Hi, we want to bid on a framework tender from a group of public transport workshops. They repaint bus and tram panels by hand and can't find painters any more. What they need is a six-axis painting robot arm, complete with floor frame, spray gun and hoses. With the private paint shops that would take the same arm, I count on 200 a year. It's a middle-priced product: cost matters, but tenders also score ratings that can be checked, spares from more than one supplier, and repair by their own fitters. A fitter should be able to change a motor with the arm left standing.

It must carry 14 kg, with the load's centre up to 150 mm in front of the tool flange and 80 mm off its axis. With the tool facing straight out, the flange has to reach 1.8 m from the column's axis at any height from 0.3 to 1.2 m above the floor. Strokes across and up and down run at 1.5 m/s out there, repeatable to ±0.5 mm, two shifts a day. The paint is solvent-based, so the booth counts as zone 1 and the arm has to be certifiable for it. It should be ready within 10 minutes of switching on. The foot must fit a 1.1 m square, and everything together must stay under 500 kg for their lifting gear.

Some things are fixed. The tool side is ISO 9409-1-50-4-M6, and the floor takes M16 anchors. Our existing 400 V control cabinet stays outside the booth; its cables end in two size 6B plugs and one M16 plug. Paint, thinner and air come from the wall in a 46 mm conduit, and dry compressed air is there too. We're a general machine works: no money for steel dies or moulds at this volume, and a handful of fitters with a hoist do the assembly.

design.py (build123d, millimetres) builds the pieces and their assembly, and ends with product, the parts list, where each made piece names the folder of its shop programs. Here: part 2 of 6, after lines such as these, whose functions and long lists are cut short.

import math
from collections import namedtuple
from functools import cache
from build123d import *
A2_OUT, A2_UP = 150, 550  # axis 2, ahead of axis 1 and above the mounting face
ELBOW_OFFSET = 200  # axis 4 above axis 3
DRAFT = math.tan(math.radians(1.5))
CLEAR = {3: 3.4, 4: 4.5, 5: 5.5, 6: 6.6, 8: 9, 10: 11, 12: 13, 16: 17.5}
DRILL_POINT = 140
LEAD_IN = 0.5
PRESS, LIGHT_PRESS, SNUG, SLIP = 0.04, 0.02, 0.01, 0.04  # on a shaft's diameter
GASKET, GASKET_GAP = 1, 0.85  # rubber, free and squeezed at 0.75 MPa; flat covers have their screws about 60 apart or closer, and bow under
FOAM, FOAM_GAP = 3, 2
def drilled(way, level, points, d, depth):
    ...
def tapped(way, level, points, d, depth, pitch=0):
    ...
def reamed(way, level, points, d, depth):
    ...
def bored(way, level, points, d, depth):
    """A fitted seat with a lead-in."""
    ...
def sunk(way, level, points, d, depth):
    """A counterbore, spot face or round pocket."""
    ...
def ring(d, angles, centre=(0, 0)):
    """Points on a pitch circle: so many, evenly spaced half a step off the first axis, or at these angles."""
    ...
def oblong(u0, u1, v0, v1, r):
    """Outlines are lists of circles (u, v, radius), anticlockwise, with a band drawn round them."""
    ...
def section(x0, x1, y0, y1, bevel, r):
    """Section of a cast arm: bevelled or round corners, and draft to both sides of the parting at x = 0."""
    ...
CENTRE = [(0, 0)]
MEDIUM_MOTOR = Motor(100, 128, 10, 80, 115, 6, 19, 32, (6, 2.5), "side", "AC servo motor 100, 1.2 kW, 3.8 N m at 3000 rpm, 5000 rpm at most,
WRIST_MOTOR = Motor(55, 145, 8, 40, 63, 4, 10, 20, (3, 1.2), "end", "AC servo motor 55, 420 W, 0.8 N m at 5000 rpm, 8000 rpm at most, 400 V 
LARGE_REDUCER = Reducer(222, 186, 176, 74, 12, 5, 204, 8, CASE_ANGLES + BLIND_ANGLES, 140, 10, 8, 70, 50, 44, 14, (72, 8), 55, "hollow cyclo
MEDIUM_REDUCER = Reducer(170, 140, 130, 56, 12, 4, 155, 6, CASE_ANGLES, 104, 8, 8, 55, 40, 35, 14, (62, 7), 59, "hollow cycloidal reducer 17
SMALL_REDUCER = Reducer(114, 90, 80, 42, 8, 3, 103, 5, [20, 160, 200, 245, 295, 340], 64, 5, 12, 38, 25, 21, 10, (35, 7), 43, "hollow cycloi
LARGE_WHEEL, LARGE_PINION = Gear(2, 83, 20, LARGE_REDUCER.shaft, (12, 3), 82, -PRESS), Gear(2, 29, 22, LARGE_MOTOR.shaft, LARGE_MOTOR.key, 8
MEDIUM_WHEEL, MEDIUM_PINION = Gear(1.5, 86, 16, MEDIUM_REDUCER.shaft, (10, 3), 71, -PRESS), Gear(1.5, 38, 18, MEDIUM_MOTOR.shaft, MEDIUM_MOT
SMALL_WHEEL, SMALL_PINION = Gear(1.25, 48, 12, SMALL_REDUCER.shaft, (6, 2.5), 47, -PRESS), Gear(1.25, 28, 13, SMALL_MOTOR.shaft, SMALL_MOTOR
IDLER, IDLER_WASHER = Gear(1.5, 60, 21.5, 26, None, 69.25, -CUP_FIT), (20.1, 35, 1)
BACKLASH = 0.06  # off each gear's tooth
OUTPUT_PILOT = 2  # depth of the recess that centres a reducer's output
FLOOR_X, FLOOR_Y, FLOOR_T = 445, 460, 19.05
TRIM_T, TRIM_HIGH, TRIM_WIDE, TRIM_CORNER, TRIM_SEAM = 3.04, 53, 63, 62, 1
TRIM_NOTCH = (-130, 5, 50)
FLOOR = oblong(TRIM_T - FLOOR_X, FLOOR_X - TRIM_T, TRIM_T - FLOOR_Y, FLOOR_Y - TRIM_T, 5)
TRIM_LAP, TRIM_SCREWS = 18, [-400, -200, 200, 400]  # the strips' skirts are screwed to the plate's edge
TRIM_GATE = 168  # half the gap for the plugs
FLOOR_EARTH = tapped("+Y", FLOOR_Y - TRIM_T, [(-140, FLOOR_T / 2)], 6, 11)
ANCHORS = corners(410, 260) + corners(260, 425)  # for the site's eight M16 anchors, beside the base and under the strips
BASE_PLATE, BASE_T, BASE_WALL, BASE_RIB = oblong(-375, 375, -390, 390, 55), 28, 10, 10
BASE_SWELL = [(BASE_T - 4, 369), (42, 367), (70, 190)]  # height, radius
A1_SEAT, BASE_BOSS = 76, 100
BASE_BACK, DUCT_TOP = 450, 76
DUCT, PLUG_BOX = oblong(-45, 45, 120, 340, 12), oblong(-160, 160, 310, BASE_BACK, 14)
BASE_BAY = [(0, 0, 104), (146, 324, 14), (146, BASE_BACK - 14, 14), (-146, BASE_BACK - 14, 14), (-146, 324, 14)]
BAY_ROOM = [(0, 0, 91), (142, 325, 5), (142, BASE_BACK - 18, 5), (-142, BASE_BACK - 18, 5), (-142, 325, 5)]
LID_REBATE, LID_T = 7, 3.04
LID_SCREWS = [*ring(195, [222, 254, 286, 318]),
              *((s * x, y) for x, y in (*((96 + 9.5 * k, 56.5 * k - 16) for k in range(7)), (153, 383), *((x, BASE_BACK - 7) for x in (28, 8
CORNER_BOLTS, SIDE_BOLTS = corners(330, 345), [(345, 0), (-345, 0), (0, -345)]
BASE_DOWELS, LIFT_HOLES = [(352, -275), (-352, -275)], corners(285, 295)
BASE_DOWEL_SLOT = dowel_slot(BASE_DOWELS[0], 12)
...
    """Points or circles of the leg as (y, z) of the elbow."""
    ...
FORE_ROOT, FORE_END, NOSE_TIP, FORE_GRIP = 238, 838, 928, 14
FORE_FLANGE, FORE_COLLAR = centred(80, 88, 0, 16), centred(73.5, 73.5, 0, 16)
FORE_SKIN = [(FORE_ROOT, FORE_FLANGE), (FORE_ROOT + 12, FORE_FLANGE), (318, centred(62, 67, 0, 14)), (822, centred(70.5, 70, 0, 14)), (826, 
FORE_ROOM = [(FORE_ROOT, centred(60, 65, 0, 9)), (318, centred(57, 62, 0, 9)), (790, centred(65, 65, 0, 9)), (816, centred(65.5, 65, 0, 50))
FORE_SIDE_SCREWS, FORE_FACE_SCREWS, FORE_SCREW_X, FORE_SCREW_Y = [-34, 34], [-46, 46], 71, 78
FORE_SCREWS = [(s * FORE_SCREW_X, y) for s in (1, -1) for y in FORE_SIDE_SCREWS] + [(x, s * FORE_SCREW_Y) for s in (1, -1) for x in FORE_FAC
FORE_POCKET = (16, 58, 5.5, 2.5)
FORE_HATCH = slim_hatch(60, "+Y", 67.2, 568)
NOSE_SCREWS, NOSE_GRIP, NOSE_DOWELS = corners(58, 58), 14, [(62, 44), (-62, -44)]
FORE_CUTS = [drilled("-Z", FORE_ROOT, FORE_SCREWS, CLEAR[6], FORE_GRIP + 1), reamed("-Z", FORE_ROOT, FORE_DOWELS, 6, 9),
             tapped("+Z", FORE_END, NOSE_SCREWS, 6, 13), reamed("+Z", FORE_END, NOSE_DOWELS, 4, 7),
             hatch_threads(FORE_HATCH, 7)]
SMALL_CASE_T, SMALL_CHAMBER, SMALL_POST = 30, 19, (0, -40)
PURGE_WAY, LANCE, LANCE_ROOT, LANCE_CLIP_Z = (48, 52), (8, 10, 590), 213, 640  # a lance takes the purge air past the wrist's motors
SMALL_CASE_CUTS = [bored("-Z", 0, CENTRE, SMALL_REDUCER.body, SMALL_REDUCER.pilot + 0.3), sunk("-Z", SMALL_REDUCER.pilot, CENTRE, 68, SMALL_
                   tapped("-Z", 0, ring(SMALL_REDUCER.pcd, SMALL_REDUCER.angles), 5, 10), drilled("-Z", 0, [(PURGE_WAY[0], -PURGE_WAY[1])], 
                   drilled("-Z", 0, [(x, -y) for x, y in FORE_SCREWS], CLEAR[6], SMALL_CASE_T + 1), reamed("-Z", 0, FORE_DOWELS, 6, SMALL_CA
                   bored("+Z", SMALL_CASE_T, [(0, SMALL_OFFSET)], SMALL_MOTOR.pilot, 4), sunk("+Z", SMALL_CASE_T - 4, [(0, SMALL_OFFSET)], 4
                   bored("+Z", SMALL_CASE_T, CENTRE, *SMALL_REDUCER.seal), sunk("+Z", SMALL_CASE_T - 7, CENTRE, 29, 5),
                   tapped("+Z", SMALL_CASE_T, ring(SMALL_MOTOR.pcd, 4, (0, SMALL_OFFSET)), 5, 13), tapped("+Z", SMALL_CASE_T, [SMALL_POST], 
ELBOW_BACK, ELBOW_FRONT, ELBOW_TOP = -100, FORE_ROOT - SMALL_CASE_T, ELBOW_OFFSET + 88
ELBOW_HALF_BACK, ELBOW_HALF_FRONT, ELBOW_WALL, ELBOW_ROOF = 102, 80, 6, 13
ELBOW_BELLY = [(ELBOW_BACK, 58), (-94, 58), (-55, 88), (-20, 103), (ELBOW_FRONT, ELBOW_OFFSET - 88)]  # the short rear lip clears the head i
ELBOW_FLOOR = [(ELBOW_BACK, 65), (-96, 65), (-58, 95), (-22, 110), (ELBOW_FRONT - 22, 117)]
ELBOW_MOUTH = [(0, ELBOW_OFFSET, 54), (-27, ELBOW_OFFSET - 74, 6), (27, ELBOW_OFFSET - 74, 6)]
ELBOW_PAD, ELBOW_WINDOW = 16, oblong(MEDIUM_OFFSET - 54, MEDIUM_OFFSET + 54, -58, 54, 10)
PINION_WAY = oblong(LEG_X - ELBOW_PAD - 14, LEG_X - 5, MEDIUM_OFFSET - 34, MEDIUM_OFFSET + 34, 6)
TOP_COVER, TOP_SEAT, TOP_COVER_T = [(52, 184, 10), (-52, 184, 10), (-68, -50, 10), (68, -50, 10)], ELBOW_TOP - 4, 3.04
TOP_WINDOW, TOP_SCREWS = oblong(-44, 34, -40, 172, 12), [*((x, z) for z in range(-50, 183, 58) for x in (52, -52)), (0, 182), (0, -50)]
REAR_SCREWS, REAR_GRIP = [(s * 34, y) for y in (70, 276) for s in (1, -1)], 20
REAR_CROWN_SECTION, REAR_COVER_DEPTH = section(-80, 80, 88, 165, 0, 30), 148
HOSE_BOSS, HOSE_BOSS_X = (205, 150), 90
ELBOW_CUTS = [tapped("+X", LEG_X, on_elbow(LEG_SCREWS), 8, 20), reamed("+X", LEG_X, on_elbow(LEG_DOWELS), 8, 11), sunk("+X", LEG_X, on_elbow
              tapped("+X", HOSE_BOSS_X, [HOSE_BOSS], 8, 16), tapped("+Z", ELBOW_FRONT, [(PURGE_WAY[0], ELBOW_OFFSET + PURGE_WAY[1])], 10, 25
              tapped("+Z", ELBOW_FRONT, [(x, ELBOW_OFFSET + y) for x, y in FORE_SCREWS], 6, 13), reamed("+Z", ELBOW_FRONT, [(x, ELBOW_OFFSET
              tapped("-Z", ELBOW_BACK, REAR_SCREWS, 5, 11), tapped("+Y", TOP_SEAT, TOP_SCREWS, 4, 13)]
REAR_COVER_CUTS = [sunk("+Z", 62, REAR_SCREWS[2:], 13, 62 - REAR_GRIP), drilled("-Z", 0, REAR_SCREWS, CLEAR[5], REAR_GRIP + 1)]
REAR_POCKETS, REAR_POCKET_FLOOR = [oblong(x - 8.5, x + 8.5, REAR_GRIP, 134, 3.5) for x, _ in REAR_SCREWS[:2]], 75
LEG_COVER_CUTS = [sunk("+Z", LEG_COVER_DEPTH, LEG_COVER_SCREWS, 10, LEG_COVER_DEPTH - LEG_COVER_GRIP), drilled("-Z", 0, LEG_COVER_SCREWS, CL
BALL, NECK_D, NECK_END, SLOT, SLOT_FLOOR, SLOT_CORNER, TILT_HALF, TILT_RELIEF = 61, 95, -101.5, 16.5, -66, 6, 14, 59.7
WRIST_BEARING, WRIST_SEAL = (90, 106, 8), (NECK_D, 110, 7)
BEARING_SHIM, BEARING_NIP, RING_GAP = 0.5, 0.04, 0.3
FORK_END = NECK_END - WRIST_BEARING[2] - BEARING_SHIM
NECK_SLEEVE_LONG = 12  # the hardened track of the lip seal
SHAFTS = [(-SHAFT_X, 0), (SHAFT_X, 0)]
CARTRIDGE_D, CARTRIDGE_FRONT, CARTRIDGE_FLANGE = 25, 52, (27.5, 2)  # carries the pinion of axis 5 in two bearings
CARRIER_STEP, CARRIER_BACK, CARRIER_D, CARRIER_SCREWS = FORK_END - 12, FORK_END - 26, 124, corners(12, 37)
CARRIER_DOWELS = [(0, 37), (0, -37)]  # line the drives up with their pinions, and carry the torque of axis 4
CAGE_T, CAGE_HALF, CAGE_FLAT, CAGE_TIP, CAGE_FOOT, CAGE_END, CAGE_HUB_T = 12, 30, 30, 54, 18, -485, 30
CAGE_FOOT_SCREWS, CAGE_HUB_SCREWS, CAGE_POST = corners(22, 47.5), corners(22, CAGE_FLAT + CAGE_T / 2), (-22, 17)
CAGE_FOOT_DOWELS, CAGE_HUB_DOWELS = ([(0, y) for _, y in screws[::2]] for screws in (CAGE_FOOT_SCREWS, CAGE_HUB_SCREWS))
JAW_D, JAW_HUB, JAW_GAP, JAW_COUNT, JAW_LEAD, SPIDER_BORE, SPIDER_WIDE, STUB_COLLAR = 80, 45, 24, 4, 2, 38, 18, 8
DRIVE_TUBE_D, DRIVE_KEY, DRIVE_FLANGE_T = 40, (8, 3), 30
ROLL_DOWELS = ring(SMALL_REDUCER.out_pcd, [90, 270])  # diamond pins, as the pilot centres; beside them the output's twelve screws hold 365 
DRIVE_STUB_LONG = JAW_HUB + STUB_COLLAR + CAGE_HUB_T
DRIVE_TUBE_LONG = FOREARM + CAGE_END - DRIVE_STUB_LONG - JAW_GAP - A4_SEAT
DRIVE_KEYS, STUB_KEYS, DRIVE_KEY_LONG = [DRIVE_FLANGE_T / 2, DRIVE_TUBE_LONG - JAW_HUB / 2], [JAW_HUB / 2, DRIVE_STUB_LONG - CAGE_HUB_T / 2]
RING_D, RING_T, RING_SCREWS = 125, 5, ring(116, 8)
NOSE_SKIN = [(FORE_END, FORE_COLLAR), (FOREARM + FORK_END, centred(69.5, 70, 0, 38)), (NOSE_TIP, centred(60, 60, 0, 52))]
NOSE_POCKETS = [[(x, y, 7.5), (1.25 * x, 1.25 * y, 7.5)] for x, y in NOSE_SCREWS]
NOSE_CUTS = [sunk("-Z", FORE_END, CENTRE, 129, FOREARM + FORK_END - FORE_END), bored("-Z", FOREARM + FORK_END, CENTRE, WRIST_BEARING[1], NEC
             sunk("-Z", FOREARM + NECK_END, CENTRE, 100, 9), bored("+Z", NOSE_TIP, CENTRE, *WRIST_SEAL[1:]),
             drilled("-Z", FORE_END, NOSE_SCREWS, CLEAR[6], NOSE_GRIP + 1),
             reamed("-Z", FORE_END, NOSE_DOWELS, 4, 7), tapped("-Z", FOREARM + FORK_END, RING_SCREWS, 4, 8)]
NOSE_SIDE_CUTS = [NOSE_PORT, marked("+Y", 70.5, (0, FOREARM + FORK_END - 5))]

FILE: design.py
CARRIER_CUTS = [bored("-Z", CARRIER_BACK, SHAFTS, WRIST_MOTOR.pilot, 3), *(drilled("-Z", CARRIER_BACK + 3, [shaft], d, 24) for shaft, d in zip(SHAFTS, (21, 17))),
                reamed("-Z", CARRIER_BACK, CARRIER_DOWELS, 8, FORK_END - CARRIER_BACK + 1), reamed("-Z", CARRIER_BACK, CAGE_FOOT_DOWELS, 6, 9),
                sunk("+Z", FORK_END, SHAFTS[:1], CARTRIDGE_FLANGE[0] + 1, CARTRIDGE_FLANGE[1]),
                tapped("-Z", CARRIER_BACK, [p for at in SHAFTS for p in ring(WRIST_MOTOR.pcd, 4, at)], 4, 16), drilled("-Z", CARRIER_STEP, CARRIER_SCREWS, CLEAR[6], 13),
                sunk("-Z", CARRIER_BACK, CARRIER_SCREWS, 11, CARRIER_STEP - CARRIER_BACK), tapped("-Z", CARRIER_BACK, CAGE_FOOT_SCREWS, 6, 16)]
CAGE_HUB_CUTS = [drilled("-Z", 0, CAGE_HUB_SCREWS, CLEAR[6], CAGE_HUB_T + 1), reamed("+Z", CAGE_HUB_T, CAGE_HUB_DOWELS, 6, 9),
                 bored("-Z", 0, CENTRE, DRIVE_TUBE_D, CAGE_HUB_T + 1), tapped("+Z", CAGE_HUB_T, [CAGE_POST], 6, 9)]
DRIVE_FLANGE_CUTS = [drilled("-Z", 0, ring(SMALL_REDUCER.out_pcd, SMALL_REDUCER.out_count), CLEAR[5], SMALL_REDUCER.web + 1), reamed("-Z", 0, ROLL_DOWELS, 5, SMALL_REDUCER.web + 1)]

# Tool, from the flange face: z out, y up
BRACKET_T, BRACKET_BEND, BRACKET_HALF, BRACKET_FOOT, BRACKET_TOP, BRACKET_BACK, BRACKET_CORNER = 7.94, 12, 34, -76, 145, -76, 15
# The tool folds back beside the wrist, and the controller keeps it off the nose as a zone of its own: with the valve block on the inside
# of the bend, axis 5 ends at 58 degrees, and with the regulator there at 84; turned sideways, the tool leaves it its whole range
REGULATOR_Y = -62
BLOCK_Z, BLOCK_SIZE, BLOCK_SCREWS = -42, (56, 40, 50), [(18, 0), (-18, 0)]
BLOCK_PORTS, BLOCK_PORT_LONG = [(-16, 0), (0, 14), (16, 0), (0, -14)], 18
PILOT_PORTS, PILOT_TOP = [(-14, -37), (14, -37)], 47
GUN_Y, GUN_YAW, GUN_HALF, REGULATOR_HALF = 92, -35, 25, 20
FITTING_LONG, BLOCK_OUTLETS, REGULATOR_PORTS, GUN_PORTS = 12, [(12, -14), (12, 12), (29, 0)], [(-2, -29), (-2, -11)], [(-12, 8), (12, 8), (0, 24)]
CONDUIT_D, CONDUIT_END, CONDUIT_WAY = 46, (25, 165, -22), (-3, -15, 2)
STAY, STAY_LONG, CUFF_LONG, CUFF_LUG = (21, 18), 130, 24, 8  # a stay on the valve block carries the cuff that grips the conduit's end
NEEDLE_CYLINDER, GUN_EARTH = (44, 68), (24, 54)


# ---------------------------------------------------------------- modelling helpers

UPRIGHT = (Align.CENTER, Align.CENTER, Align.MIN)


def facing(way):
    return Vector(*((1 if way[0] == "+" else -1) * (axis == way[1]) for axis in "XYZ"))


def spot(way, level, point):
    """The point of a face square to an axis, from its two other coordinates."""
    place = list(point)
    place.insert("XYZ".index(way[1]), level)
    return Vector(*place)


def spots(way, level, points):
    return [Plane(spot(way, level, p), z_dir=facing(way)).location for p in points]


def band(circles, inset=0):
    """The face inside a band drawn round the circles."""
    rounds = [(Vector(u, v), r - inset) for u, v, r in circles]
    if len(rounds) == 1:
        return Face(Wire.make_circle(rounds[0][1], Plane(rounds[0][0])))
    ways = [math.atan2((b - a).Y, (b - a).X) - math.acos((ra - rb) / (b - a).length) for (a, ra), (b, rb) in zip(rounds, rounds[1:] + rounds[:1])]

    def rim(k, way):
        return rounds[k][0] + Vector(math.cos(way), math.sin(way)) * rounds[k][1]
    edges = []
    for k, way in enumerate(ways):
        sweep = (way - ways[k - 1]) % math.tau
        edges.append(Edge.make_three_point_arc(rim(k, way - sweep), rim(k, way - sweep / 2), rim(k, way)))
        edges.append(Edge.make_line(rim(k, way), rim((k + 1) % len(ways), way)))
    return Face(Wire(edges))


def level_plane(axis, level):
    return {"X": Plane.YZ.offset(level), "Y": Plane.XZ.offset(-level), "Z": Plane.XY.offset(level)}[axis]


def pad(axis, circles, start, end, inset=0, mode=Mode.ADD):
    """Extrudes an outline along an axis."""
    extrude(level_plane(axis, start) * band(circles, inset), end - start, dir=facing("+" + axis), mode=mode)


def stack(axis, circles, levels, mode=Mode.ADD):
    """Lofts one outline through (level, inset) pairs."""
    loft([level_plane(axis, level) * band(circles, inset) for level, inset in levels], ruled=True, mode=mode)


def drafted(axis, circles, start, end, inset=0, mode=Mode.ADD):
    """A cast pad or pocket, narrower at its end."""
    stack(axis, circles, [(start, inset), (end, inset + DRAFT * abs(end - start))], mode)


def parted(circles, near, far, way=1, mode=Mode.ADD):
    """A cast shape across the parting at x = 0: fullest there, or with way -1 narrowest."""
    stack("X", circles, [(near, -way * DRAFT * near), (0, 0), (far, way * DRAFT * far)], mode)


def through(rows, mode=Mode.ADD):
    """Lofts (z, outline) rows."""
    loft([Plane.XY.offset(z) * band(circles) for z, circles in rows], ruled=True, mode=mode)


def dome(axis, foot, crown, depth, rise, wall=0, mode=Mode.ADD):
    """A leaning skirt that rolls over into a flat crown; with a wall, the room inside it."""
    lean, top, skirt = 0.25, depth - wall, depth - rise
    turns = [k * math.pi / 16 for k in range(9)]
    heights = [(skirt * k / 4, 0) for k in range(4 if skirt else 0)] + [(skirt + (top - skirt) * math.sin(t), 1 - math.cos(t)) for t in turns]
    sections = []
    for height, roll in heights:
        share = lean * height / top + (1 - lean) * roll
        circles = [tuple(a + (b - a) * share for a, b in zip(low, high)) for low, high in zip(foot, crown)]
        sections.append(level_plane(axis, height) * band(circles, wall))
    loft(sections, mode=mode)


def steps(start, *lengths, inside=False, lead=LEAD_IN):
    """A turned contour of (diameter, z) from (diameter, end z) steps, with its outer edges chamfered."""
    sign, points, z0 = -1 if inside else 1, [], start
    for k, (d, z1) in enumerate(lengths):
        proud = [not 0 <= n < len(lengths) or sign * (d - lengths[n][0]) > 2 * lead + 0.5 for n in (k - 1, k + 1)]
        points += [(d - sign * 2 * lead, z0), (d, z0 + lead)] if d and proud[0] else [(d, z0)]
        points += [(d, z1 - lead), (d - sign * 2 * lead, z1)] if d and proud[1] else [(d, z1)]
        z0 = z1
    return points


def bores(start, *lengths, lead=LEAD_IN):
    return steps(start, *lengths, inside=True, lead=lead)


def half_section(outside, inside=None):
    """Both contours rise in z. A third number on an outside point is the radius of the arc that ends there."""
    points = [*outside, *reversed(inside or [(0, outside[0][1]), (0, outside[-1][1])])]
    edges = []
    for (d0, z0, *_), (d1, z1, *arc) in zip(points, points[1:] + points[:1]):
        a, b = Vector(d0 / 2, 0, z0), Vector(d1 / 2, 0, z1)
        if arc:
            bulge = arc[0] - math.sqrt(arc[0] ** 2 - (b - a).length ** 2 / 4)
            edges.append(Edge.make_three_point_arc(a, (a + b) / 2 + Vector((b - a).Z, 0, (a - b).X).normalized() * bulge, b))
        elif (b - a).length > 1e-6:
            edges.append(Edge.make_line(a, b))
    return Face(Wire(edges))


def turn(outside, inside=None):
    revolve(half_section(outside, inside), Axis.Z)


def pilot_hole(cut):
    """Diameter and depth of the drill that goes first."""
    return {"drill": (cut.d, cut.depth), "tap": (round(cut.d - cut.pitch + 0.01, 1), cut.depth + 3 * cut.pitch),
            "ream": (cut.d - (0.2 if cut.d < 13 else 0.5), cut.depth + 0.5)}[cut.kind]


def machine(cuts):
    """Takes holes, threads, seats and counterbores out of the part."""
    for cut in cuts:
        if cut.kind in ("sink", "bore"):
            contour = [(cut.d, -cut.depth)]
        else:
            d, depth = pilot_hole(cut)
            contour = [(0, -depth - d / 2 / math.tan(math.radians(DRILL_POINT / 2))), (d, -depth), (d, -cut.depth), (cut.d, -cut.depth)]
        contour += [(cut.d, -LEAD_IN), (cut.d + 2 * LEAD_IN, 0)] if cut.kind == "bore" else [(cut.d, 0)]
        tool = Solid.revolve(half_section(contour), 360, Axis.Z)
        add([place * tool for place in spots(cut.way, cut.level, cut.points)], mode=Mode.SUBTRACT)


def pierce(points, d, thickness):
    add([Solid.make_cylinder(d / 2, thickness, Plane((*p, 0))) for p in points], mode=Mode.SUBTRACT)


def block(x0, x1, y0, y1, z0, z1, mode=Mode.ADD):
    add(Solid.make_box(x1 - x0, y1 - y0, z1 - z0, Plane((x0, y0, z0))), mode=mode)


def hexagon(across, z0, z1, mode=Mode.ADD):
    outline = Wire.make_polygon([(*p, z0) for p in ring(across / math.cos(math.pi / 6), range(0, 360, 60))])
    extrude(Face(outline), z1 - z0, dir=(0, 0, 1), mode=mode)


def keyway_reach(bore, key):
    return bore / 2 + key[1] + 0.2


def keyway(bore, key, z0, z1):
    block(0, keyway_reach(bore, key), -key[0] / 2, key[0] / 2, z0, z1, Mode.SUBTRACT)


def key_outline(width, z, length):
    return [(0, z + (length - width) / 2, width / 2), (0, z - (length - width) / 2, width / 2)]


def shifted(circles, v):
    return [(a, b + v, r) for a, b, r in circles]


def turned_piece(contours, cuts=()):
    with BuildPart() as piece:
        turn(*contours)
        machine(cuts)
    return piece.part


def flat_piece(outline, thickness, screws, size, inset=0, window=None, window_inset=0):
    with BuildPart() as piece:
        pad("Z", outline, 0, thickness, inset)
        if window:
            pad("Z", window, 0, thickness, window_inset, Mode.SUBTRACT)
        if screws:
            pierce(screws, CLEAR[size], thickness)
    return piece.part


# ---------------------------------------------------------------- floor frame and base

FLOOR_CUTS = [tapped("+Z", FLOOR_T, CORNER_BOLTS + SIDE_BOLTS, 16, FLOOR_T + 5), reamed("+Z", FLOOR_T, BASE_DOWELS, 12, FLOOR_T + 1),
              drilled("+Z", FLOOR_T, ANCHORS, 18, FLOOR_T + 1), FLOOR_EARTH,
              *(tapped(sign + axis, s * (half - TRIM_T), [(u, FLOOR_T / 2) for u in TRIM_SCREWS], 5, 10) for axis, half in (("X", FLOOR_X), ("Y", FLOOR_Y)) for sign, s in (("+", 1), ("-", -1)))]


def make_floor_plate():
    with BuildPart() as plate:
        pad("Z", FLOOR, 0, FLOOR_T)
        machine(FLOOR_CUTS)
    return plate.part


def trim_strip(corner, start, notch=None):
    """An angle strip along x with its skirt at y = 0, mitred toward the frame's corners at +-corner."""
    bend, end = 2 * TRIM_T, corner - 2 * TRIM_T - TRIM_SEAM
    start, under = max(start, -end), TRIM_HIGH - TRIM_T
    with BuildPart() as strip:
        with BuildSketch(Plane.XY.offset(under)):
            reach = TRIM_WIDE + TRIM_CORNER
            Polygon((-end, bend), (end, bend), (end - reach, bend + reach), (reach - end, bend + reach), align=None)
            add(band(oblong(TRIM_WIDE - corner, corner - TRIM_WIDE, TRIM_WIDE, corner, TRIM_CORNER)), mode=Mode.SUBTRACT)
        extrude(amount=TRIM_T)
        with BuildSketch(Plane.YZ.offset(-end)):
            with Locations((bend, TRIM_HIGH - bend)):
                Circle(bend)
                Circle(TRIM_T, mode=Mode.SUBTRACT)
                Rectangle(bend, bend, align=(Align.MAX, Align.MIN), mode=Mode.INTERSECT)
            with Locations((0, -TRIM_LAP)):
                Rectangle(TRIM_T, TRIM_LAP + TRIM_HIGH - bend, align=Align.MIN)
        extrude(amount=2 * end)
        for x in TRIM_SCREWS:
            pad("Y", [(x, -FLOOR_T / 2, CLEAR[5] / 2)], 0, TRIM_T, mode=Mode.SUBTRACT)
        block(start, end, 0, corner, -TRIM_LAP, TRIM_HIGH, Mode.INTERSECT)
        if notch:
            block(notch[0], notch[1], 0, notch[2], -TRIM_LAP, TRIM_HIGH, Mode.SUBTRACT)
    return strip.part


def other_hand(piece):
    with BuildPart() as mirrored:
        add(piece.mirror(Plane.YZ))
    return mirrored.part


def make_front_trim():
    return trim_strip(FLOOR_X, -FLOOR_X, TRIM_NOTCH)


def make_right_side_trim():
    return trim_strip(FLOOR_Y, TRIM_SEAM)


def make_left_side_trim():
    return other_hand(make_right_side_trim())


def make_right_rear_trim():
    return trim_strip(FLOOR_X, TRIM_GATE)


def make_left_rear_trim():
    return other_hand(make_right_rear_trim())


def base_mound(wall):
    """The base's outside, or what lies one wall below it."""
    with BuildPart() as mound:
        stack("Z", BASE_PLATE, [(0, wall), (BASE_T - wall - 3, wall + 1), (BASE_T - wall, wall + 4)])
        turn([(2 * (r - wall), z - wall) for z, r in BASE_SWELL])
        for outline in (DUCT, PLUG_BOX):
            stack("Z", outline, [(0, wall * 0.7), (DUCT_TOP - wall - 2, wall * 0.7 + 2), (DUCT_TOP - wall, wall * 0.7 + 4)])
    return mound.part


@cache
def base_rooms():
    with BuildPart() as hollow:  # ribbed underside
        add(base_mound(BASE_WALL))
        stack("Z", BASE_BAY, [(0, 0), (DUCT_TOP, -DRAFT * DUCT_TOP)], Mode.SUBTRACT)
        for end in [*CORNER_BOLTS, *ring(760, [0, 180, 202, 248, 270, 292, 338])]:
            stack("Z", [(0, 0, BASE_RIB / 2), (*end, BASE_RIB / 2)], [(0, 1), (DUCT_TOP, -1)], Mode.SUBTRACT)
        for points, r in ((CORNER_BOLTS + SIDE_BOLTS, 22), (LIFT_HOLES + BASE_DOWELS, 15)):
            for point in points:
                stack("Z", [(*point, r)], [(0, 0), (DUCT_TOP, -DRAFT * DUCT_TOP)], Mode.SUBTRACT)
    with BuildPart() as bay:  # cable bay
        add(base_mound(BASE_WALL))
        stack("Z", BAY_ROOM, [(0, 0), (DUCT_TOP, 2)], Mode.INTERSECT)
        for point in (*CLIP_STAY_SCREWS, EARTH_STUD):
            drafted("Z", [(*point, 9)], DUCT_TOP, BASE_POST_Z - 2, mode=Mode.SUBTRACT)
    return [*hollow.part.solids(), bay.part]


def base_skin():
    with BuildPart() as skin:
        add(base_mound(0))
        drafted("Z", [(0, 0, BASE_BOSS)], BASE_SWELL[-1][0] - 1, A1_SEAT + OUTPUT_PILOT)
        drafted("Z", BUFFER_LUG, BASE_T, DUCT_TOP + 1)  # backs both buffers of axis 1
        block(-146, 146, BASE_BACK - 6, BASE_BACK, 0, DUCT_TOP - 2)  # face of the connector plate
    return skin.part


BASE_RELIEF = sunk("-Z", BASE_SWELL[-1][0] - BASE_WALL - 1, CENTRE, 166, A1_SEAT - LARGE_REDUCER.web - BASE_SWELL[-1][0] + BASE_WALL + 1)


def make_base():
    with BuildPart() as base:
        add(base_skin())
        add(base_rooms(), mode=Mode.SUBTRACT)
        pad("Z", BASE_BAY, 0, LID_REBATE, -1, Mode.SUBTRACT)
        pad("Y", PANEL_WINDOW, BASE_BACK - 20, BASE_BACK, mode=Mode.SUBTRACT)
        pad("Z", BASE_DOWEL_SLOT, 0, BASE_T + 1, mode=Mode.SUBTRACT)
        for outline in BUFFER_POCKETS:
            pad("Z", outline, BUFFER_SEAT, BUFFER_SEAT + BUFFER_HIGH, mode=Mode.SUBTRACT)
        for outline in BASE_SLOTS:
            pad("Z", outline, *BASE_SLOT_SPAN, mode=Mode.SUBTRACT)
        machine([BASE_RELIEF, *BASE_CUTS])
    return base.part


def make_base_lid():
    return flat_piece(BASE_BAY, LID_T, LID_SCREWS, 4, 1)


def make_base_gasket():
    return flat_piece(BASE_BAY, GASKET, LID_SCREWS, 4, 1, BAY_ROOM)


def make_clip_stay():
    with BuildPart() as stay:
        add(flat_piece(CLIP_STAY, CLIP_STAY_T, CLIP_STAY_SCREWS, 5))
        machine([CLIP_STAY_THREAD])
    return stay.part


def connector_plate_blank():
    with BuildPart() as plate:
        pad("Z", PANEL, 0, PANEL_T)
        for x in (POWER_X, SIGNAL_X):  # cut-out of a size 6B bulkhead housing, EN 175301-801
            pad("Z", oblong(x - 26, x + 26, PANEL_Z - 17.5, PANEL_Z + 17.5, 3), 0, PANEL_T, mode=Mode.SUBTRACT)
        for x, d in ((BRAKE_X, 16.2), (SELECTOR_X, 10.2), (BUTTON_X, 16.2)):
            pierce([(x, PANEL_Z)], d, PANEL_T)
    return plate.part


def make_connector_plate():
    with BuildPart() as plate:
        add(connector_plate_blank())
        machine(PANEL_CUTS)
    return plate.part

PANEL_CUTS = [tapped("+Z", PANEL_T, [(x + u, PANEL_Z + v) for x in (POWER_X, SIGNAL_X) for u, v in SOCKET_SCREWS], 4, PANEL_T + 2),
              tapped("+Z", PANEL_T, [(BOARD_X + u, PANEL_Z + v) for u, v in BOARD_HOLES], 3, PANEL_T + 2), drilled("+Z", PANEL_T, PANEL_SCREWS, CLEAR[4], PANEL_T + 1)]


def make_connector_gasket():
    return flat_piece(PANEL, GASKET, PANEL_SCREWS, 4, 0, PANEL_WINDOW)


def make_brake_board():
    with BuildPart() as board:
        pad("Z", BOARD_EDGE, 0, BOARD_T)
        pierce(BOARD_HOLES, 3.2, BOARD_T)
    return board.part


# ---------------------------------------------------------------- shoulder

@cache
def shoulder_box_casting(half=CHEEK_IN):
    with BuildPart() as hollow:
        parted(BOX_ROOM, -half, half, -1)
        parted(BOX_SKIRT, -half, half, -1)
        for points, r in ((WALL_SCREWS, 22), (RIB_SCREWS, 19), (CHEEK_DOWELS, 15)):
            for point in points:
                parted([(*point, r)], -half, half, mode=Mode.SUBTRACT)
        for outline in (BOX_SILL, *BOX_RIBS, *STOP_BEAMS):
            parted(outline, -half, half, mode=Mode.SUBTRACT)
    with BuildPart() as casting:
        parted([(u, v, r + DRAFT * CHEEK_IN) for u, v, r in BOX_SIDE], -half, half)
        add(hollow.part, mode=Mode.SUBTRACT)
        parted(oblong(-326, STOP_LUG_HALF - STOP_RADIUS, STOP_LUG - 3, BOX_FLOOR + 32, 6), -STOP_LUG_HALF, STOP_LUG_HALF)
        for point in BOX_LUGS:
            parted([(*point, 23)], -6, 6)
            parted([(*point, 4)], -6, 6, -1, Mode.SUBTRACT)
    return casting.part


def make_shoulder_box():
    with BuildPart() as box:
        add(shoulder_box_casting())
        block(-CHEEK_IN, CHEEK_IN, -340, 230, BOX_DECK, BOX_DECK + 10, Mode.SUBTRACT)  # deck
        block(-CHEEK_IN, CHEEK_IN, *FLOOR_SEAT, BOX_FLOOR - 10, BOX_FLOOR, Mode.SUBTRACT)  # seat of the gear case
        block(-STOP_LUG_HALF, STOP_LUG_HALF, -330, STOP_LUG_HALF - STOP_RADIUS, STOP_LUG - 10, STOP_LUG, Mode.SUBTRACT)
        pad("Z", LARGE_WINDOW, BOX_FLOOR, SILL_TOP, mode=Mode.SUBTRACT)
        pad("Z", MOTOR_HATCH, MOTOR_HATCH_FLOOR, BOX_DECK, mode=Mode.SUBTRACT)
        extrude(STOP_SEATS[1] * band(STOP_TROUGH), STOP_TROUGH_DEEP, mode=Mode.SUBTRACT)
        with Locations(STOP_SEATS):
            machine([STOP_THREADS])
        machine(BOX_CUTS)
    return box.part


STOP_PIN = (steps(STOP_TIP - STOP_LUG - STOP_SOCKET, (STOP_D - SLIP, 0), (13, 4), (16, 18), lead=1.2),)  # the socket takes the blow; the thread only holds it in


def make_stop_pin():
    return turned_piece(STOP_PIN, STOP_PIN_CUTS)


STOP_PIN_CUTS = [drilled("+Y", STOP_D / 2, [(0, STOP_PIN[0][0][1] + 9)], 6, STOP_D + 1)]  # for a tommy bar


def make_motor_lid():
    return flat_piece(MOTOR_LID, LID_T, MOTOR_LID_SCREWS, 4)


def make_motor_lid_gasket():
    return flat_piece(MOTOR_LID, GASKET, MOTOR_LID_SCREWS, 4, 0, MOTOR_HATCH)


@cache
def cheek_tray(stock=0):
    """The far cheek's web and rim; the parting is its inner face."""
    with BuildPart() as tray:
        for lobe in (FRONT_LOBE, REAR_LOBE):
            drafted("X", lobe, CHEEK_IN - stock, CHEEK_OUT + stock, -DRAFT * (CHEEK_OUT - CHEEK_IN + stock))
            drafted("X", lobe, CHEEK_IN - stock, CHEEK_SEAM, -DRAFT * (CHEEK_OUT - CHEEK_IN + stock) - CHEEK_STEP)
        for lobe in (FRONT_LOBE, REAR_LOBE):
            stack("X", lobe, [(CHEEK_OUT + stock, CHEEK_RIM - 2 - DRAFT * stock), (CHEEK_WEB + 3, CHEEK_RIM - 1), (CHEEK_WEB, CHEEK_RIM + 2)], Mode.SUBTRACT)
        drafted("X", CHEEK_WINDOW, CHEEK_WEB, CHEEK_IN - stock, mode=Mode.SUBTRACT)
    return tray.part


def make_drive_cheek():
    with BuildPart() as cheek:
        add(cheek_tray())
        drafted("X", on_cheek(LARGE_CASE), CHEEK_WEB - 1, CHEEK_OUT, -DRIVE_CUP_WALL - 4)
        for outline in CUP_GUSSETS:
            drafted("X", outline, CHEEK_WEB - 1, CHEEK_OUT - 2)
        pad("X", on_cheek(LARGE_CASE), CHEEK_OUT, DRIVE_CUP, -DRIVE_CUP_WALL)
        pad("X", on_cheek(LARGE_CASE), CHEEK_IN, A2_SEAT + LARGE_TOP, -1, Mode.SUBTRACT)
        pad("X", on_cheek(LARGE_WINDOW), A2_SEAT + LARGE_TOP, DRIVE_CUP, mode=Mode.SUBTRACT)
        pad("X", CHEEK_DOWEL_SLOT, CHEEK_IN, CHEEK_WEB, mode=Mode.SUBTRACT)
        machine(DRIVE_CHEEK_CUTS)
    return cheek.part


SPIGOT, SPIGOT_END, SPIGOT_SHOULDER = [(*A2, (IDLE_BEARING[0] + LIGHT_PRESS) / 2)], IDLE_BEARING_X + IDLE_BEARING[2] + 1, [(*A2, 80)]
HORN = [(A2[0], A2[1] + CRANK, 22), (A2[0], A2[1] + 20, 36)]
# The balancer's swinging pull bends horn and spigot both ways, so their roots are rounded; the horn's fillet ends inside the bearing's lead-in
ROOT_FILLET, HORN_ROOM = 10, [(*A2, 72.5)]


def rooted(outline, root, end, room):
    """A boss along x with a fillet round its root, cut back to its room."""
    with BuildPart() as boss:
        pad("X", outline, root - 1, root, -ROOT_FILLET - 1)
        pad("X", outline, root, end + ROOT_FILLET)
        fillet(boss.faces().filter_by(Plane.YZ).sort_by(Axis.X)[1].inner_wires().edges(), ROOT_FILLET)
        pad("X", room, root - 1, end, mode=Mode.INTERSECT)
    return boss.part


def make_idle_cheek():
    with BuildPart() as cheek:
        add(cheek_tray().mirror(Plane.YZ))
        add(rooted(SPIGOT_SHOULDER, -CHEEK_IN, IDLE_BEARING_X, FRONT_LOBE))
        stack("X", SPIGOT, [(IDLE_BEARING_X, 0), (SPIGOT_END - LEAD_IN, 0), (SPIGOT_END, LEAD_IN)])
        add(rooted(HORN, SPIGOT_END, HORN_X, HORN_ROOM))  # carries the balancer's crank pin
        pad("X", CHEEK_DOWEL_SLOT, -CHEEK_WEB, -CHEEK_IN, mode=Mode.SUBTRACT)
        machine(IDLE_CHEEK_CUTS)
    return cheek.part


def shoulder_lobes(wall=0):
    with BuildPart() as lobes:
        dome("X", FRONT_LOBE, FRONT_CROWN, FRONT_DEPTH, COVER_RISE, wall)
        dome("X", REAR_LOBE, REAR_CROWN, REAR_DEPTH, COVER_RISE - 20, wall)
    return lobes.part


@cache
def shoulder_cover_casting(stock=0):
    with BuildPart() as room:
        add(shoulder_lobes(COVER_WALL))
        for point in COVER_POSTS:
            drafted("X", [(*point, COVER_BOSS_RADIUS)], FRONT_DEPTH, COVER_BOSS - stock, mode=Mode.SUBTRACT)
    with BuildPart() as casting:
        add(shoulder_lobes())
        add(room.part, mode=Mode.SUBTRACT)
    return casting.part


@cache
def make_drive_cover():
    with BuildPart() as cover:
        add(shoulder_cover_casting())
        machine(COVER_CUTS)
    return cover.part


def make_idle_cover():
    return other_hand(make_drive_cover())


def make_cover_gasket():
    with BuildPart() as gasket:
        for inset, mode in ((0, Mode.ADD), (CHEEK_RIM - 3, Mode.SUBTRACT)):
            for lobe in (FRONT_LOBE, REAR_LOBE):
                pad("Z", lobe, 0, FOAM, inset, mode)
    return gasket.part


def make_cup_seal():
    """Shuts the drive cheek's cup between the gear case and the deck, whose edge squeezes it from 16 to 11"""
    with BuildPart() as seal:
        pad("Z", LARGE_CASE, 0, CUP_SEAL_T, -1)
        block(-A2_UP, A2_UP, -A2_UP, A2_UP - BOX_DECK, 0, CUP_SEAL_T, Mode.SUBTRACT)
        pierce(TAIL_SCREWS, 15, CUP_SEAL_T)
    return seal.part


# ---------------------------------------------------------------- drive units

def involute_half(module, teeth, radius, shift=0, backlash=BACKLASH):
    """Half the angle that a tooth takes up at this radius."""
    def unwound(r):
        angle = math.acos(min(1, module * teeth / 2 * math.cos(math.radians(20)) / r))
        return math.tan(angle) - angle
    thick = module * (math.pi / 2 + 2 * shift * math.tan(math.radians(20))) - backlash
    return thick / (module * teeth) + unwound(module * teeth / 2) - unwound(radius)


def gear_blank(gear):
    return [(gear.module * (gear.teeth + 2), 0), (gear.module * (gear.teeth + 2), gear.width)], bores(0, (gear.bore + gear.fit, gear.width))


def spur_gear(gear):
    pitch = gear.module * gear.teeth / 2
    root, tip = pitch - 1.25 * gear.module, pitch + gear.module
    foot = max(root, pitch * math.cos(math.radians(20)))
    radii = [foot + (tip - foot) * share for share in (0, 0.2, 0.5, 0.75, 1)]

    def point(tooth, side, r):
        angle = tooth * math.tau / gear.teeth + side * involute_half(gear.module, gear.teeth, r)
        return Vector(r * math.cos(angle), r * math.sin(angle))
    edges = []
    for k in range(gear.teeth):
        edges += [Edge.make_spline([point(k, side, r) for r in radii]) for side in (-1, 1)]
        edges += [Edge.make_three_point_arc(*(point(k, side, tip) for side in (-1, 0, 1))), Edge.make_line(point(k, 1, root), point(k + 1, -1, root))]
        edges += [Edge.make_line(point(k, side, root), point(k, side, foot)) for side in (-1, 1) if foot > root]
    with BuildPart() as wheel:
        extrude(Face(Wire(edges)), gear.width, dir=(0, 0, 1))
        revolve(half_section(gear_blank(gear)[1]), Axis.Z, mode=Mode.SUBTRACT)
        if gear.key:
            keyway(gear.bore, gear.key, 0, gear.width)
    return wheel.part


def make_large_wheel():
    return spur_gear(LARGE_WHEEL)


def make_large_pinion():
    return spur_gear(LARGE_PINION)


def make_elbow_wheel():
    return spur_gear(MEDIUM_WHEEL)


def make_elbow_idler():
    return spur_gear(IDLER)


def make_elbow_pinion():
    return spur_gear(MEDIUM_PINION)


def make_roll_wheel():
    return spur_gear(SMALL_WHEEL)


def make_roll_pinion():
    return spur_gear(SMALL_PINION)


def make_large_gear_case():
    with BuildPart() as case:
        pad("Z", LARGE_CASE, 0, LARGE_CASE_T)
        machine(LARGE_CASE_CUTS)
    return case.part


def make_roll_gear_case():
    with BuildPart() as case:
        pad("Z", FORE_FLANGE, 0, SMALL_CASE_T)
        machine(SMALL_CASE_CUTS)
    return case.part


def cable_tube(reducer, top):
    """Pressed into the output's link; its collar is caught under the output, and the lip seal runs on its end."""
    return steps(-reducer.web, (reducer.tube + 4 + 2 * PRESS, 0), (reducer.tube + 8, 3), (reducer.tube, top)), bores(-reducer.web, (reducer.bore, top), lead=1)


LARGE_TUBE = cable_tube(LARGE_REDUCER, LARGE_TOP + 1)
ELBOW_TUBE = cable_tube(MEDIUM_REDUCER, MEDIUM_REDUCER.length + LEG_T + 8)
ROLL_TUBE = cable_tube(SMALL_REDUCER, SMALL_REDUCER.length + SMALL_CASE_T + 1)


def make_large_cable_tube():
    return turned_piece(LARGE_TUBE)


def make_elbow_cable_tube():
    return turned_piece(ELBOW_TUBE)


def make_roll_cable_tube():
    return turned_piece(ROLL_TUBE)


# ---------------------------------------------------------------- upper arm and balancer

HUB_THROAT, HUB_MOUTH = [(0, 0, 91)], [(BALANCER_X, 0, 49)]


@cache
def hub_skin():
    with BuildPart() as skin:
        pad("X", [(0, 0, HUB_RADIUS)], -HUB_HALF, HUB_HALF)
        pad("Z", HUB_NECK, 0, HUB_TOP)
        fillet(skin.edges(Select.NEW), HUB_BLEND)
        pad("Z", HUB_FLANGE, HUB_TOP - HUB_COLLAR, HUB_TOP)
    return skin.part


@cache
def hub_rooms(stock=0):
    """The balancer's room and the reducer's, with the web between them"""
    back = A2_SEAT - LARGE_REDUCER.web
    with BuildPart() as rooms:
        stack("X", HUB_THROAT, [(-HUB_HALF, 0), (-80, 0), (-62, HUB_THROAT[0][2] - HUB_BORE), (back + 2, HUB_THROAT[0][2] - HUB_BORE)])
        pad("Z", oblong(-69, back + 2, -81, 81, 24), 40, HUB_TOP - 20)
        pad("Y", oblong(0, 66, 112, HUB_TOP - 20, 6), -76, 76)
        pad("X", [(0, 0, 82)], back - stock, A2_SEAT, mode=Mode.SUBTRACT)
        pad("X", [(0, 0, HUB_BORE - 2)], A2_SEAT, HUB_HALF)
        pad("X", [(0, 0, 93)], A2_SEAT, A2_SEAT + OUTPUT_PILOT + stock, mode=Mode.SUBTRACT)
        pad("Z", HUB_MOUTH, 130, HUB_TOP)
    return rooms.part


def make_arm_hub():
    with BuildPart() as hub:
        add(hub_skin())
        add(hub_rooms(), mode=Mode.SUBTRACT)
        machine([*HUB_CUTS, HUB_MARK])
    return hub.part


ARM_SKIN = [(HUB_TOP, ARM_FLANGE), (HUB_TOP + 12, ARM_FLANGE), (HUB_TOP + ARM_FLARE, ARM_TUBE), (ARM_TOP - ARM_FLARE, ARM_TUBE), (ARM_TOP - 12, ARM_FLANGE), (ARM_TOP, ARM_FLANGE)]
ARM_ROOM = [(HUB_TOP, ARM_MOUTH), (HUB_TOP + ARM_FLARE, ARM_MOUTH), (HUB_TOP + 95, ARM_BORE), (ARM_TOP - 95, ARM_BORE), (ARM_TOP - ARM_FLARE, ARM_MOUTH), (ARM_TOP, ARM_MOUTH)]


def screw_pockets(screws, side_x, seat, onward, size):
    """For each flange screw, the side that its pocket opens to, the pocket's floor and its outline."""
    wide, long, behind, corner = size
    z0, z1 = sorted((seat, seat + onward * long))
    pockets = []
    for x, y in screws:
        axis, out, along = ("X", x, y) if abs(x) == side_x else ("Y", y, x)
        pockets.append((("+" if out > 0 else "-") + axis, out - math.copysign(behind, out), oblong(along - wide / 2, along + wide / 2, z0, z1, corner)))
    return pockets


def hatch_pockets(hatch):
    return [(hatch.way, hatch.y, [(u, v + hatch.z, r + 1) for u, v, r in hatch.outline]), (hatch.way, hatch.y - math.copysign(8, hatch.y), shifted(hatch.window, hatch.z))]


ARM_POCKETS = [*screw_pockets(ARM_SCREWS, ARM_SCREW_X, HUB_TOP + ARM_GRIP, 1, ARM_POCKET), *screw_pockets(ARM_SCREWS, ARM_SCREW_X, ARM_TOP - ARM_GRIP, -1, ARM_POCKET)]
ARM_HATCHES = [*hatch_pockets(SERVICE_HATCH), *hatch_pockets(ARM_HATCH)]


def cast_tube(skin, room, pockets, cuts):
    with BuildPart() as tube:
        through(skin)
        through(room, Mode.SUBTRACT)
        for way, floor, outline in pockets:
            pad(way[1], outline, floor, floor + math.copysign(25, floor), mode=Mode.SUBTRACT)
        machine(cuts)
    return tube.part


def make_upper_arm():
    return cast_tube(ARM_SKIN, ARM_ROOM, ARM_POCKETS + ARM_HATCHES, ARM_CUTS)


def make_hatch(hatch):
    return flat_piece(hatch.outline, HATCH_T, hatch.screws, 3)


def make_hatch_gasket(hatch):
    return flat_piece(hatch.outline, GASKET, hatch.screws, 3, 0, hatch.window)


def make_rating_plate():
    return flat_piece(RATING_PLATE, RATING_PLATE_T, [], 0)


@cache
def head_skin(stock=0):
    with BuildPart() as skin:
        parted([(0, 0, HEAD_RADIUS + 1)], HEAD_NEAR + 6, HEAD_FAR + stock)
        drafted("X", HEAD_PAD, 0, HEAD_NEAR - stock, -2.7)
        through(HEAD_NECK)
    return skin.part


@cache
def head_rooms(stock=0):
    """The cable's room and the reducer's"""
    back = HEAD_WEB
    with BuildPart() as rooms:
        stack("X", [(0, 0, HEAD_MOUTH)], [(HEAD_NEAR, 0), (HEAD_NEAR + 14, 0), (HEAD_NEAR + 28, -14), (back + 2, -14)])
        through([(HEAD_FOOT + 14, oblong(-68, 68, -78, 78, 24)), (-104, oblong(-74, 60, -82, 82, 24)), (-92, oblong(-75, back - 4, -82, 80, 24)), (-40, oblong(-75, back - 4, -70, 60, 24))])
        pad("X", ELBOW_STOP_RIB, -2, HEAD_FAR, mode=Mode.SUBTRACT)
        pad("Z", [(*HEAD_CABLE, 22)], HEAD_FOOT, HEAD_FOOT + 20)
        pad("X", [(0, 0, 62)], back - stock, A3_SEAT, mode=Mode.SUBTRACT)
        pad("X", [(0, 0, HEAD_WELL)], A3_SEAT, HEAD_FAR)
        pad("X", [(0, 0, 70)], A3_SEAT, A3_SEAT + OUTPUT_PILOT + stock, mode=Mode.SUBTRACT)
    return rooms.part


def make_arm_head():
    with BuildPart() as head:
        add(head_skin())
        add(head_rooms(), mode=Mode.SUBTRACT)
        machine([*HEAD_CUTS, *ELBOW_STOP_CUTS, HEAD_MARK])
    return head.part


ELBOW_STOP_SHANK, ELBOW_STOP_HEAD = ELBOW_BUFFER_X + ELBOW_BUFFER[2] - ELBOW_STOP_FLOOR, (30, 12)  # the buffer is bonded on against the head
ELBOW_STOP_PIN = (steps(-ELBOW_STOP_SHANK - ELBOW_STOP_HEAD[1], (ELBOW_STOP_HEAD[0], -ELBOW_STOP_SHANK), (ELBOW_STOP_D - SLIP, 0), (9.4, 3), (ELBOW_STOP_STUD, 15), lead=1),)
ELBOW_STOP_PIN_CUTS = [drilled("+Y", ELBOW_STOP_HEAD[0] / 2, [(0, -ELBOW_STOP_SHANK - ELBOW_STOP_HEAD[1] / 2)], 6, ELBOW_STOP_HEAD[0] + 1)]  # for a tommy bar


def make_elbow_stop_pin():
    return turned_piece(ELBOW_STOP_PIN, ELBOW_STOP_PIN_CUTS)


def make_head_cover():
    return flat_piece(HEAD_PAD, HEAD_COVER_T, HEAD_SCREWS, 4)


def make_head_gasket():
    return flat_piece(HEAD_PAD, GASKET, HEAD_SCREWS, 4, 0, [(0, 0, HEAD_MOUTH)])


CRANK_PIN = (steps(-CRANK_SEAT[1], (CRANK_SEAT[0] + PRESS, 0), (CRANK_JOURNAL, EYE_WIDE + 0.6), (36, EYE_WIDE + 4)),)
GUIDE_BORE, SEAT_FOOT = GUIDE_OUTER - 2 * GUIDE_WALL, HUB_TOP - SEAT_SPIGOT - SPRING_SEAT_Z
SPRING_SEAT = steps(SEAT_FOOT, (GUIDE_OUTER + 2.5 * PRESS, -GUIDE_SPIGOT), (GUIDE_BORE + 1 - 2 * SLIP, 0)), bores(SEAT_FOOT, (98, -22), (74, 0))
SPRING_GUIDE = [(GUIDE_OUTER, 0), (GUIDE_OUTER, GUIDE_LENGTH)], bores(0, (GUIDE_BORE + 1, GUIDE_SPIGOT + 1), (GUIDE_BORE, GUIDE_LENGTH))
PISTON = steps(0, (GUIDE_BORE - 0.3, PISTON_HIGH), lead=1), bores(0, (36, PISTON_HIGH))
SWIVEL_END = SWIVEL_WIDE / 2 + SWIVEL_BEARING[2] + 1
SWIVEL_PIN = (steps(-SWIVEL_END, (SWIVEL_BEARING[0], -SWIVEL_WIDE / 2), (SWIVEL_D, SWIVEL_WIDE / 2), (SWIVEL_BEARING[0], SWIVEL_END)),)


def make_crank_pin():
    return turned_piece(CRANK_PIN, [CRANK_THREAD])

def make_balancer_eye():
    with BuildPart() as eye:
        pad("X", EYE, -EYE_WIDE / 2, EYE_WIDE / 2)
        machine(EYE_CUTS)
    return eye.part


def make_spring_seat():
    return turned_piece(SPRING_SEAT)


def make_spring_guide():
    return turned_piece(SPRING_GUIDE)


def make_guide_cap():
    return plain_ring(*GUIDE_CAP)


def make_balancer_spring():
    return plain_ring(SPRING_OUTER - 2 * SPRING_WIRE, SPRING_OUTER, SPRING_FITTED)


def make_balancer_piston():
    return turned_piece(PISTON, PISTON_CUTS)


def make_swivel_pin():
    return turned_piece(SWIVEL_PIN, SWIVEL_CUTS)


# ---------------------------------------------------------------- elbow and forearm

def elbow_section(z, belly, wall=0, roof=0):
    half = ELBOW_HALF_BACK + (ELBOW_HALF_FRONT - ELBOW_HALF_BACK) * (z - ELBOW_BACK) / (ELBOW_FRONT - ELBOW_BACK) - wall
    return section(-half, half, belly, ELBOW_TOP - roof, 0, 16 - wall)


ELBOW_RIM = elbow_section(*ELBOW_BELLY[0])
LEG_RECESS = [(u, v, r + 1.5) for u, v, r in on_elbow(LEG)]


@cache
def elbow_skin(stock=0):
    with BuildPart() as skin:
        through([(z, elbow_section(z, y)) for z, y in ELBOW_BELLY])
        drafted("X", [(*HOSE_BOSS, 16)], ELBOW_HALF_FRONT, HOSE_BOSS_X + stock)
    return skin.part


@cache
def elbow_room():
    with BuildPart() as room:
        through([(z, elbow_section(z, y, ELBOW_WALL, ELBOW_ROOF)) for z, y in ELBOW_FLOOR])
        pad("Z", ELBOW_MOUTH, ELBOW_FRONT - 30, ELBOW_FRONT)
        pad("X", LEG_RECESS, LEG_X - ELBOW_PAD, ELBOW_HALF_BACK, -ELBOW_WALL, Mode.SUBTRACT)
        block(LEG_X - ELBOW_PAD - 3, ELBOW_HALF_BACK, 0, ELBOW_TOP, ELBOW_BACK, -70, Mode.SUBTRACT)
        for x, y in REAR_SCREWS:
            pad("Z", [(x, y, 9), (x, y + math.copysign(9, y - ELBOW_OFFSET), 9)], ELBOW_BACK, ELBOW_BACK + 22, mode=Mode.SUBTRACT)
    return room.part


def make_elbow_box():
    with BuildPart() as box:
        add(elbow_skin())
        add(elbow_room(), mode=Mode.SUBTRACT)
        pad("X", LEG_RECESS, LEG_X, ELBOW_HALF_BACK, mode=Mode.SUBTRACT)
        pad("X", ELBOW_WINDOW, LEG_X - ELBOW_PAD - 1, LEG_X, mode=Mode.SUBTRACT)
        pad("Z", PINION_WAY, ELBOW_BACK, -MEDIUM_MOTOR.frame / 2, mode=Mode.SUBTRACT)
        pad("Y", TOP_COVER, TOP_SEAT, ELBOW_TOP, -1, Mode.SUBTRACT)
        pad("Y", TOP_WINDOW, ELBOW_TOP - ELBOW_ROOF - 2, TOP_SEAT, mode=Mode.SUBTRACT)
        machine(ELBOW_CUTS)
    return box.part


def make_elbow_top_cover():
    return flat_piece(TOP_COVER, TOP_COVER_T, TOP_SCREWS, 4)


def make_elbow_top_gasket():
    return flat_piece(TOP_COVER, GASKET, TOP_SCREWS, 4, 0, TOP_WINDOW)


def cover_casting(foot, crown, depth, rise, screws):
    """A domed cover with a boss down to its rim at each screw."""
    with BuildPart() as room:
        dome("Z", foot, crown, depth, rise, COVER_WALL)
        for point in screws:
            stack("Z", [(*point, 13)], [(0, 0), (depth, -DRAFT * depth)], Mode.SUBTRACT)
    with BuildPart() as casting:
        dome("Z", foot, crown, depth, rise)
        add(room.part, mode=Mode.SUBTRACT)
    return casting.part


REAR_COVER_FORM = ELBOW_RIM, REAR_CROWN_SECTION, REAR_COVER_DEPTH, REAR_COVER_DEPTH, REAR_SCREWS
LEG_COVER_FORM = LEG_COVER, LEG_CROWN, LEG_COVER_DEPTH, 26, LEG_COVER_SCREWS


def make_elbow_rear_cover():
    with BuildPart() as cover:
        add(cover_casting(*REAR_COVER_FORM))
        for outline in REAR_POCKETS:
            pad("Y", outline, 0, REAR_POCKET_FLOOR, mode=Mode.SUBTRACT)
        machine(REAR_COVER_CUTS)
    return cover.part


def eared_gasket(outline, screws):
    """A rim with an ear round each screw."""
    with BuildPart() as opening:
        pad("Z", outline, 0, GASKET, ELBOW_WALL)
        pierce(screws, 24, GASKET)
    with BuildPart() as gasket:
        pad("Z", outline, 0, GASKET)
        add(opening.part, mode=Mode.SUBTRACT)
        pierce(screws, CLEAR[5], GASKET)
    return gasket.part


def make_elbow_rear_gasket():
    return eared_gasket(ELBOW_RIM, REAR_SCREWS)


def eared_leg():
    """The leg's outline with the two stop ears of axis 3"""
    with BuildSketch() as outline:
        add(band(LEG))
        for angle, side in zip(LEG_EAR_ANGLES, (1, -1)):
            add(Rot(0, 0, angle) * Pos(ELBOW_STOP_ARM, side * ELBOW_BUFFER[1] / 2) * band([(u, side * v, r) for u, v, r in LEG_EAR][::side]))
        rim = band(LEG).outer_wire()
        roots = [corner for corner in outline.vertices() if rim.distance_to(corner) < 0.01 and all(corner.distance_to(old) > 0.01 for old in rim.vertices())]
        fillet(roots, 12)
    return outline.sketch


def make_elbow_leg():
    with BuildPart() as leg:
        pad("Z", LEG, 0, LEG_EAR_FOOT)
        extrude(Plane.XY.offset(LEG_EAR_FOOT) * eared_leg(), LEG_T - LEG_EAR_FOOT)
        pad("Z", LEG_CHAMBER, LEG_FLOOR, LEG_T, mode=Mode.SUBTRACT)
        machine([*LEG_CUTS, LEG_WELLS, LEG_MARK])
    return leg.part


def leg_lid_blank():
    with BuildPart() as lid:
        pad("Z", LEG, 0, LEG_LID_T)
        pierce(LEG_SCREWS, CLEAR[8], LEG_LID_T)
        pierce([LEG_CABLE], 30, LEG_LID_T)
        pierce(LEG_KEY_HOLES, LEG_WELLS.d, LEG_LID_T)
        pierce(CENTRE, MEDIUM_REDUCER.seal[0] - 4, LEG_LID_T)
    return lid.part


def make_leg_lid():
    with BuildPart() as lid:
        add(leg_lid_blank())
        machine(LEG_LID_CUTS)
    return lid.part


def make_leg_cover():
    with BuildPart() as cover:
        add(cover_casting(*LEG_COVER_FORM))
        machine(LEG_COVER_CUTS)
    return cover.part


def make_leg_gasket():
    return eared_gasket(LEG_COVER, LEG_COVER_SCREWS)


FORE_POCKETS = screw_pockets(FORE_SCREWS, FORE_SCREW_X, FORE_ROOT + FORE_GRIP, 1, FORE_POCKET)
FORE_HATCHES = hatch_pockets(FORE_HATCH)


def make_forearm():
    return cast_tube(FORE_SKIN, FORE_ROOM, FORE_POCKETS + FORE_HATCHES, FORE_CUTS)


def make_purge_lance():
    return plain_ring(*LANCE)


def make_forearm_nose():
    with BuildPart() as nose:
        through(NOSE_SKIN)
        for outline in NOSE_POCKETS:
            pad("Z", outline, FORE_END + NOSE_GRIP, NOSE_TIP, mode=Mode.SUBTRACT)
        machine(NOSE_CUTS + NOSE_SIDE_CUTS)
    return nose.part


DRIVE_FLANGE = (steps(-OUTPUT_PILOT, (SMALL_REDUCER.output + 6, SMALL_REDUCER.web), (53, DRIVE_FLANGE_T)),
                bores(-OUTPUT_PILOT, (SMALL_REDUCER.output, 0), (DRIVE_TUBE_D, DRIVE_FLANGE_T)))
DRIVE_SEAT, DRIVE_STOCK, DRIVE_BORE = DRIVE_TUBE_D + 2 * PRESS, 42, 28
DRIVE_TUBE = (steps(0, (DRIVE_SEAT, DRIVE_FLANGE_T), (DRIVE_STOCK, DRIVE_TUBE_LONG - JAW_HUB), (DRIVE_SEAT, DRIVE_TUBE_LONG)),
              bores(0, (SMALL_REDUCER.tube + 4, SMALL_REDUCER.web + 2), (DRIVE_BORE, DRIVE_TUBE_LONG)))
DRIVE_STUB = steps(0, (DRIVE_SEAT, JAW_HUB), (DRIVE_STOCK, JAW_HUB + STUB_COLLAR), (DRIVE_SEAT, DRIVE_STUB_LONG)), bores(0, (DRIVE_BORE, DRIVE_STUB_LONG))
CAGE_HUB = oblong(-38, 38, -CAGE_FLAT - CAGE_T, CAGE_FLAT + CAGE_T, 8)
CARRIER = (steps(CARRIER_BACK, (CARRIER_D, CARRIER_STEP), (96, FORK_END)),)


def make_drive_flange():
    with BuildPart() as flange:
        turn(*DRIVE_FLANGE)
        keyway(DRIVE_TUBE_D, DRIVE_KEY, 0, DRIVE_FLANGE_T)
        machine(DRIVE_FLANGE_CUTS)
    return flange.part


def keyed_tube(contours, keys):
    with BuildPart() as tube:
        turn(*contours)
        for z in keys:
            pad("X", key_outline(DRIVE_KEY[0], z, DRIVE_KEY_LONG), DRIVE_TUBE_D / 2 - 4, DRIVE_TUBE_D, mode=Mode.SUBTRACT)
    return tube.part


def make_drive_tube():
    return keyed_tube(DRIVE_TUBE, DRIVE_KEYS)


def make_drive_stub():
    return keyed_tube(DRIVE_STUB, STUB_KEYS)


def make_cage_hub():
    with BuildPart() as hub:
        pad("Z", CAGE_HUB, 0, CAGE_HUB_T)
        keyway(DRIVE_TUBE_D, DRIVE_KEY, 0, CAGE_HUB_T)
        machine(CAGE_HUB_CUTS)
    return hub.part


CAGE_BAR = oblong(-CAGE_HALF, CAGE_HALF, CAGE_END, CARRIER_BACK, 1)
CAGE_BAR_CUTS = [drilled("+Z", CARRIER_BACK, CAGE_FOOT_SCREWS[:2], CLEAR[6], CAGE_FOOT + 1), tapped("-Z", CAGE_END, CAGE_HUB_SCREWS[:2], 6, 18),
                 reamed("+Z", CARRIER_BACK, CAGE_FOOT_DOWELS[:1], 6, 9), reamed("-Z", CAGE_END, CAGE_HUB_DOWELS[:1], 6, 9)]


def make_cage_bar():
    """Two of these carry the torque of axis 4 past the wrist's motors."""
    with BuildPart() as bar:
        pad("Y", CAGE_BAR, CAGE_FLAT, CAGE_TIP)
        block(-CAGE_HALF, CAGE_HALF, CAGE_FLAT + CAGE_T, CAGE_TIP, CAGE_END, CARRIER_BACK - CAGE_FOOT, Mode.SUBTRACT)
        machine(CAGE_BAR_CUTS)
    return bar.part


def make_motor_carrier():
    return turned_piece(CARRIER, CARRIER_CUTS)


# ---------------------------------------------------------------- wrist and tool

RING_SPIGOT = RING_T + RING_GAP + BEARING_SHIM
BEARING_RING = steps(0, (RING_D, RING_T), (WRIST_BEARING[1] - 0.2, RING_SPIGOT), lead=0.2), bores(0, (100, RING_SPIGOT), lead=0.2)
BEARING_RING_CUTS = [drilled("+Z", RING_T, RING_SCREWS, CLEAR[4], RING_T + 1)]
NECK_SLEEVE = [(NECK_D - 1, 0), (NECK_D, 2), (NECK_D, NECK_SLEEVE_LONG - 0.2), (NECK_D - 0.4, NECK_SLEEVE_LONG)], bores(0, (WRIST_BEARING[0] + SLIP, NECK_SLEEVE_LONG), lead=0.3)
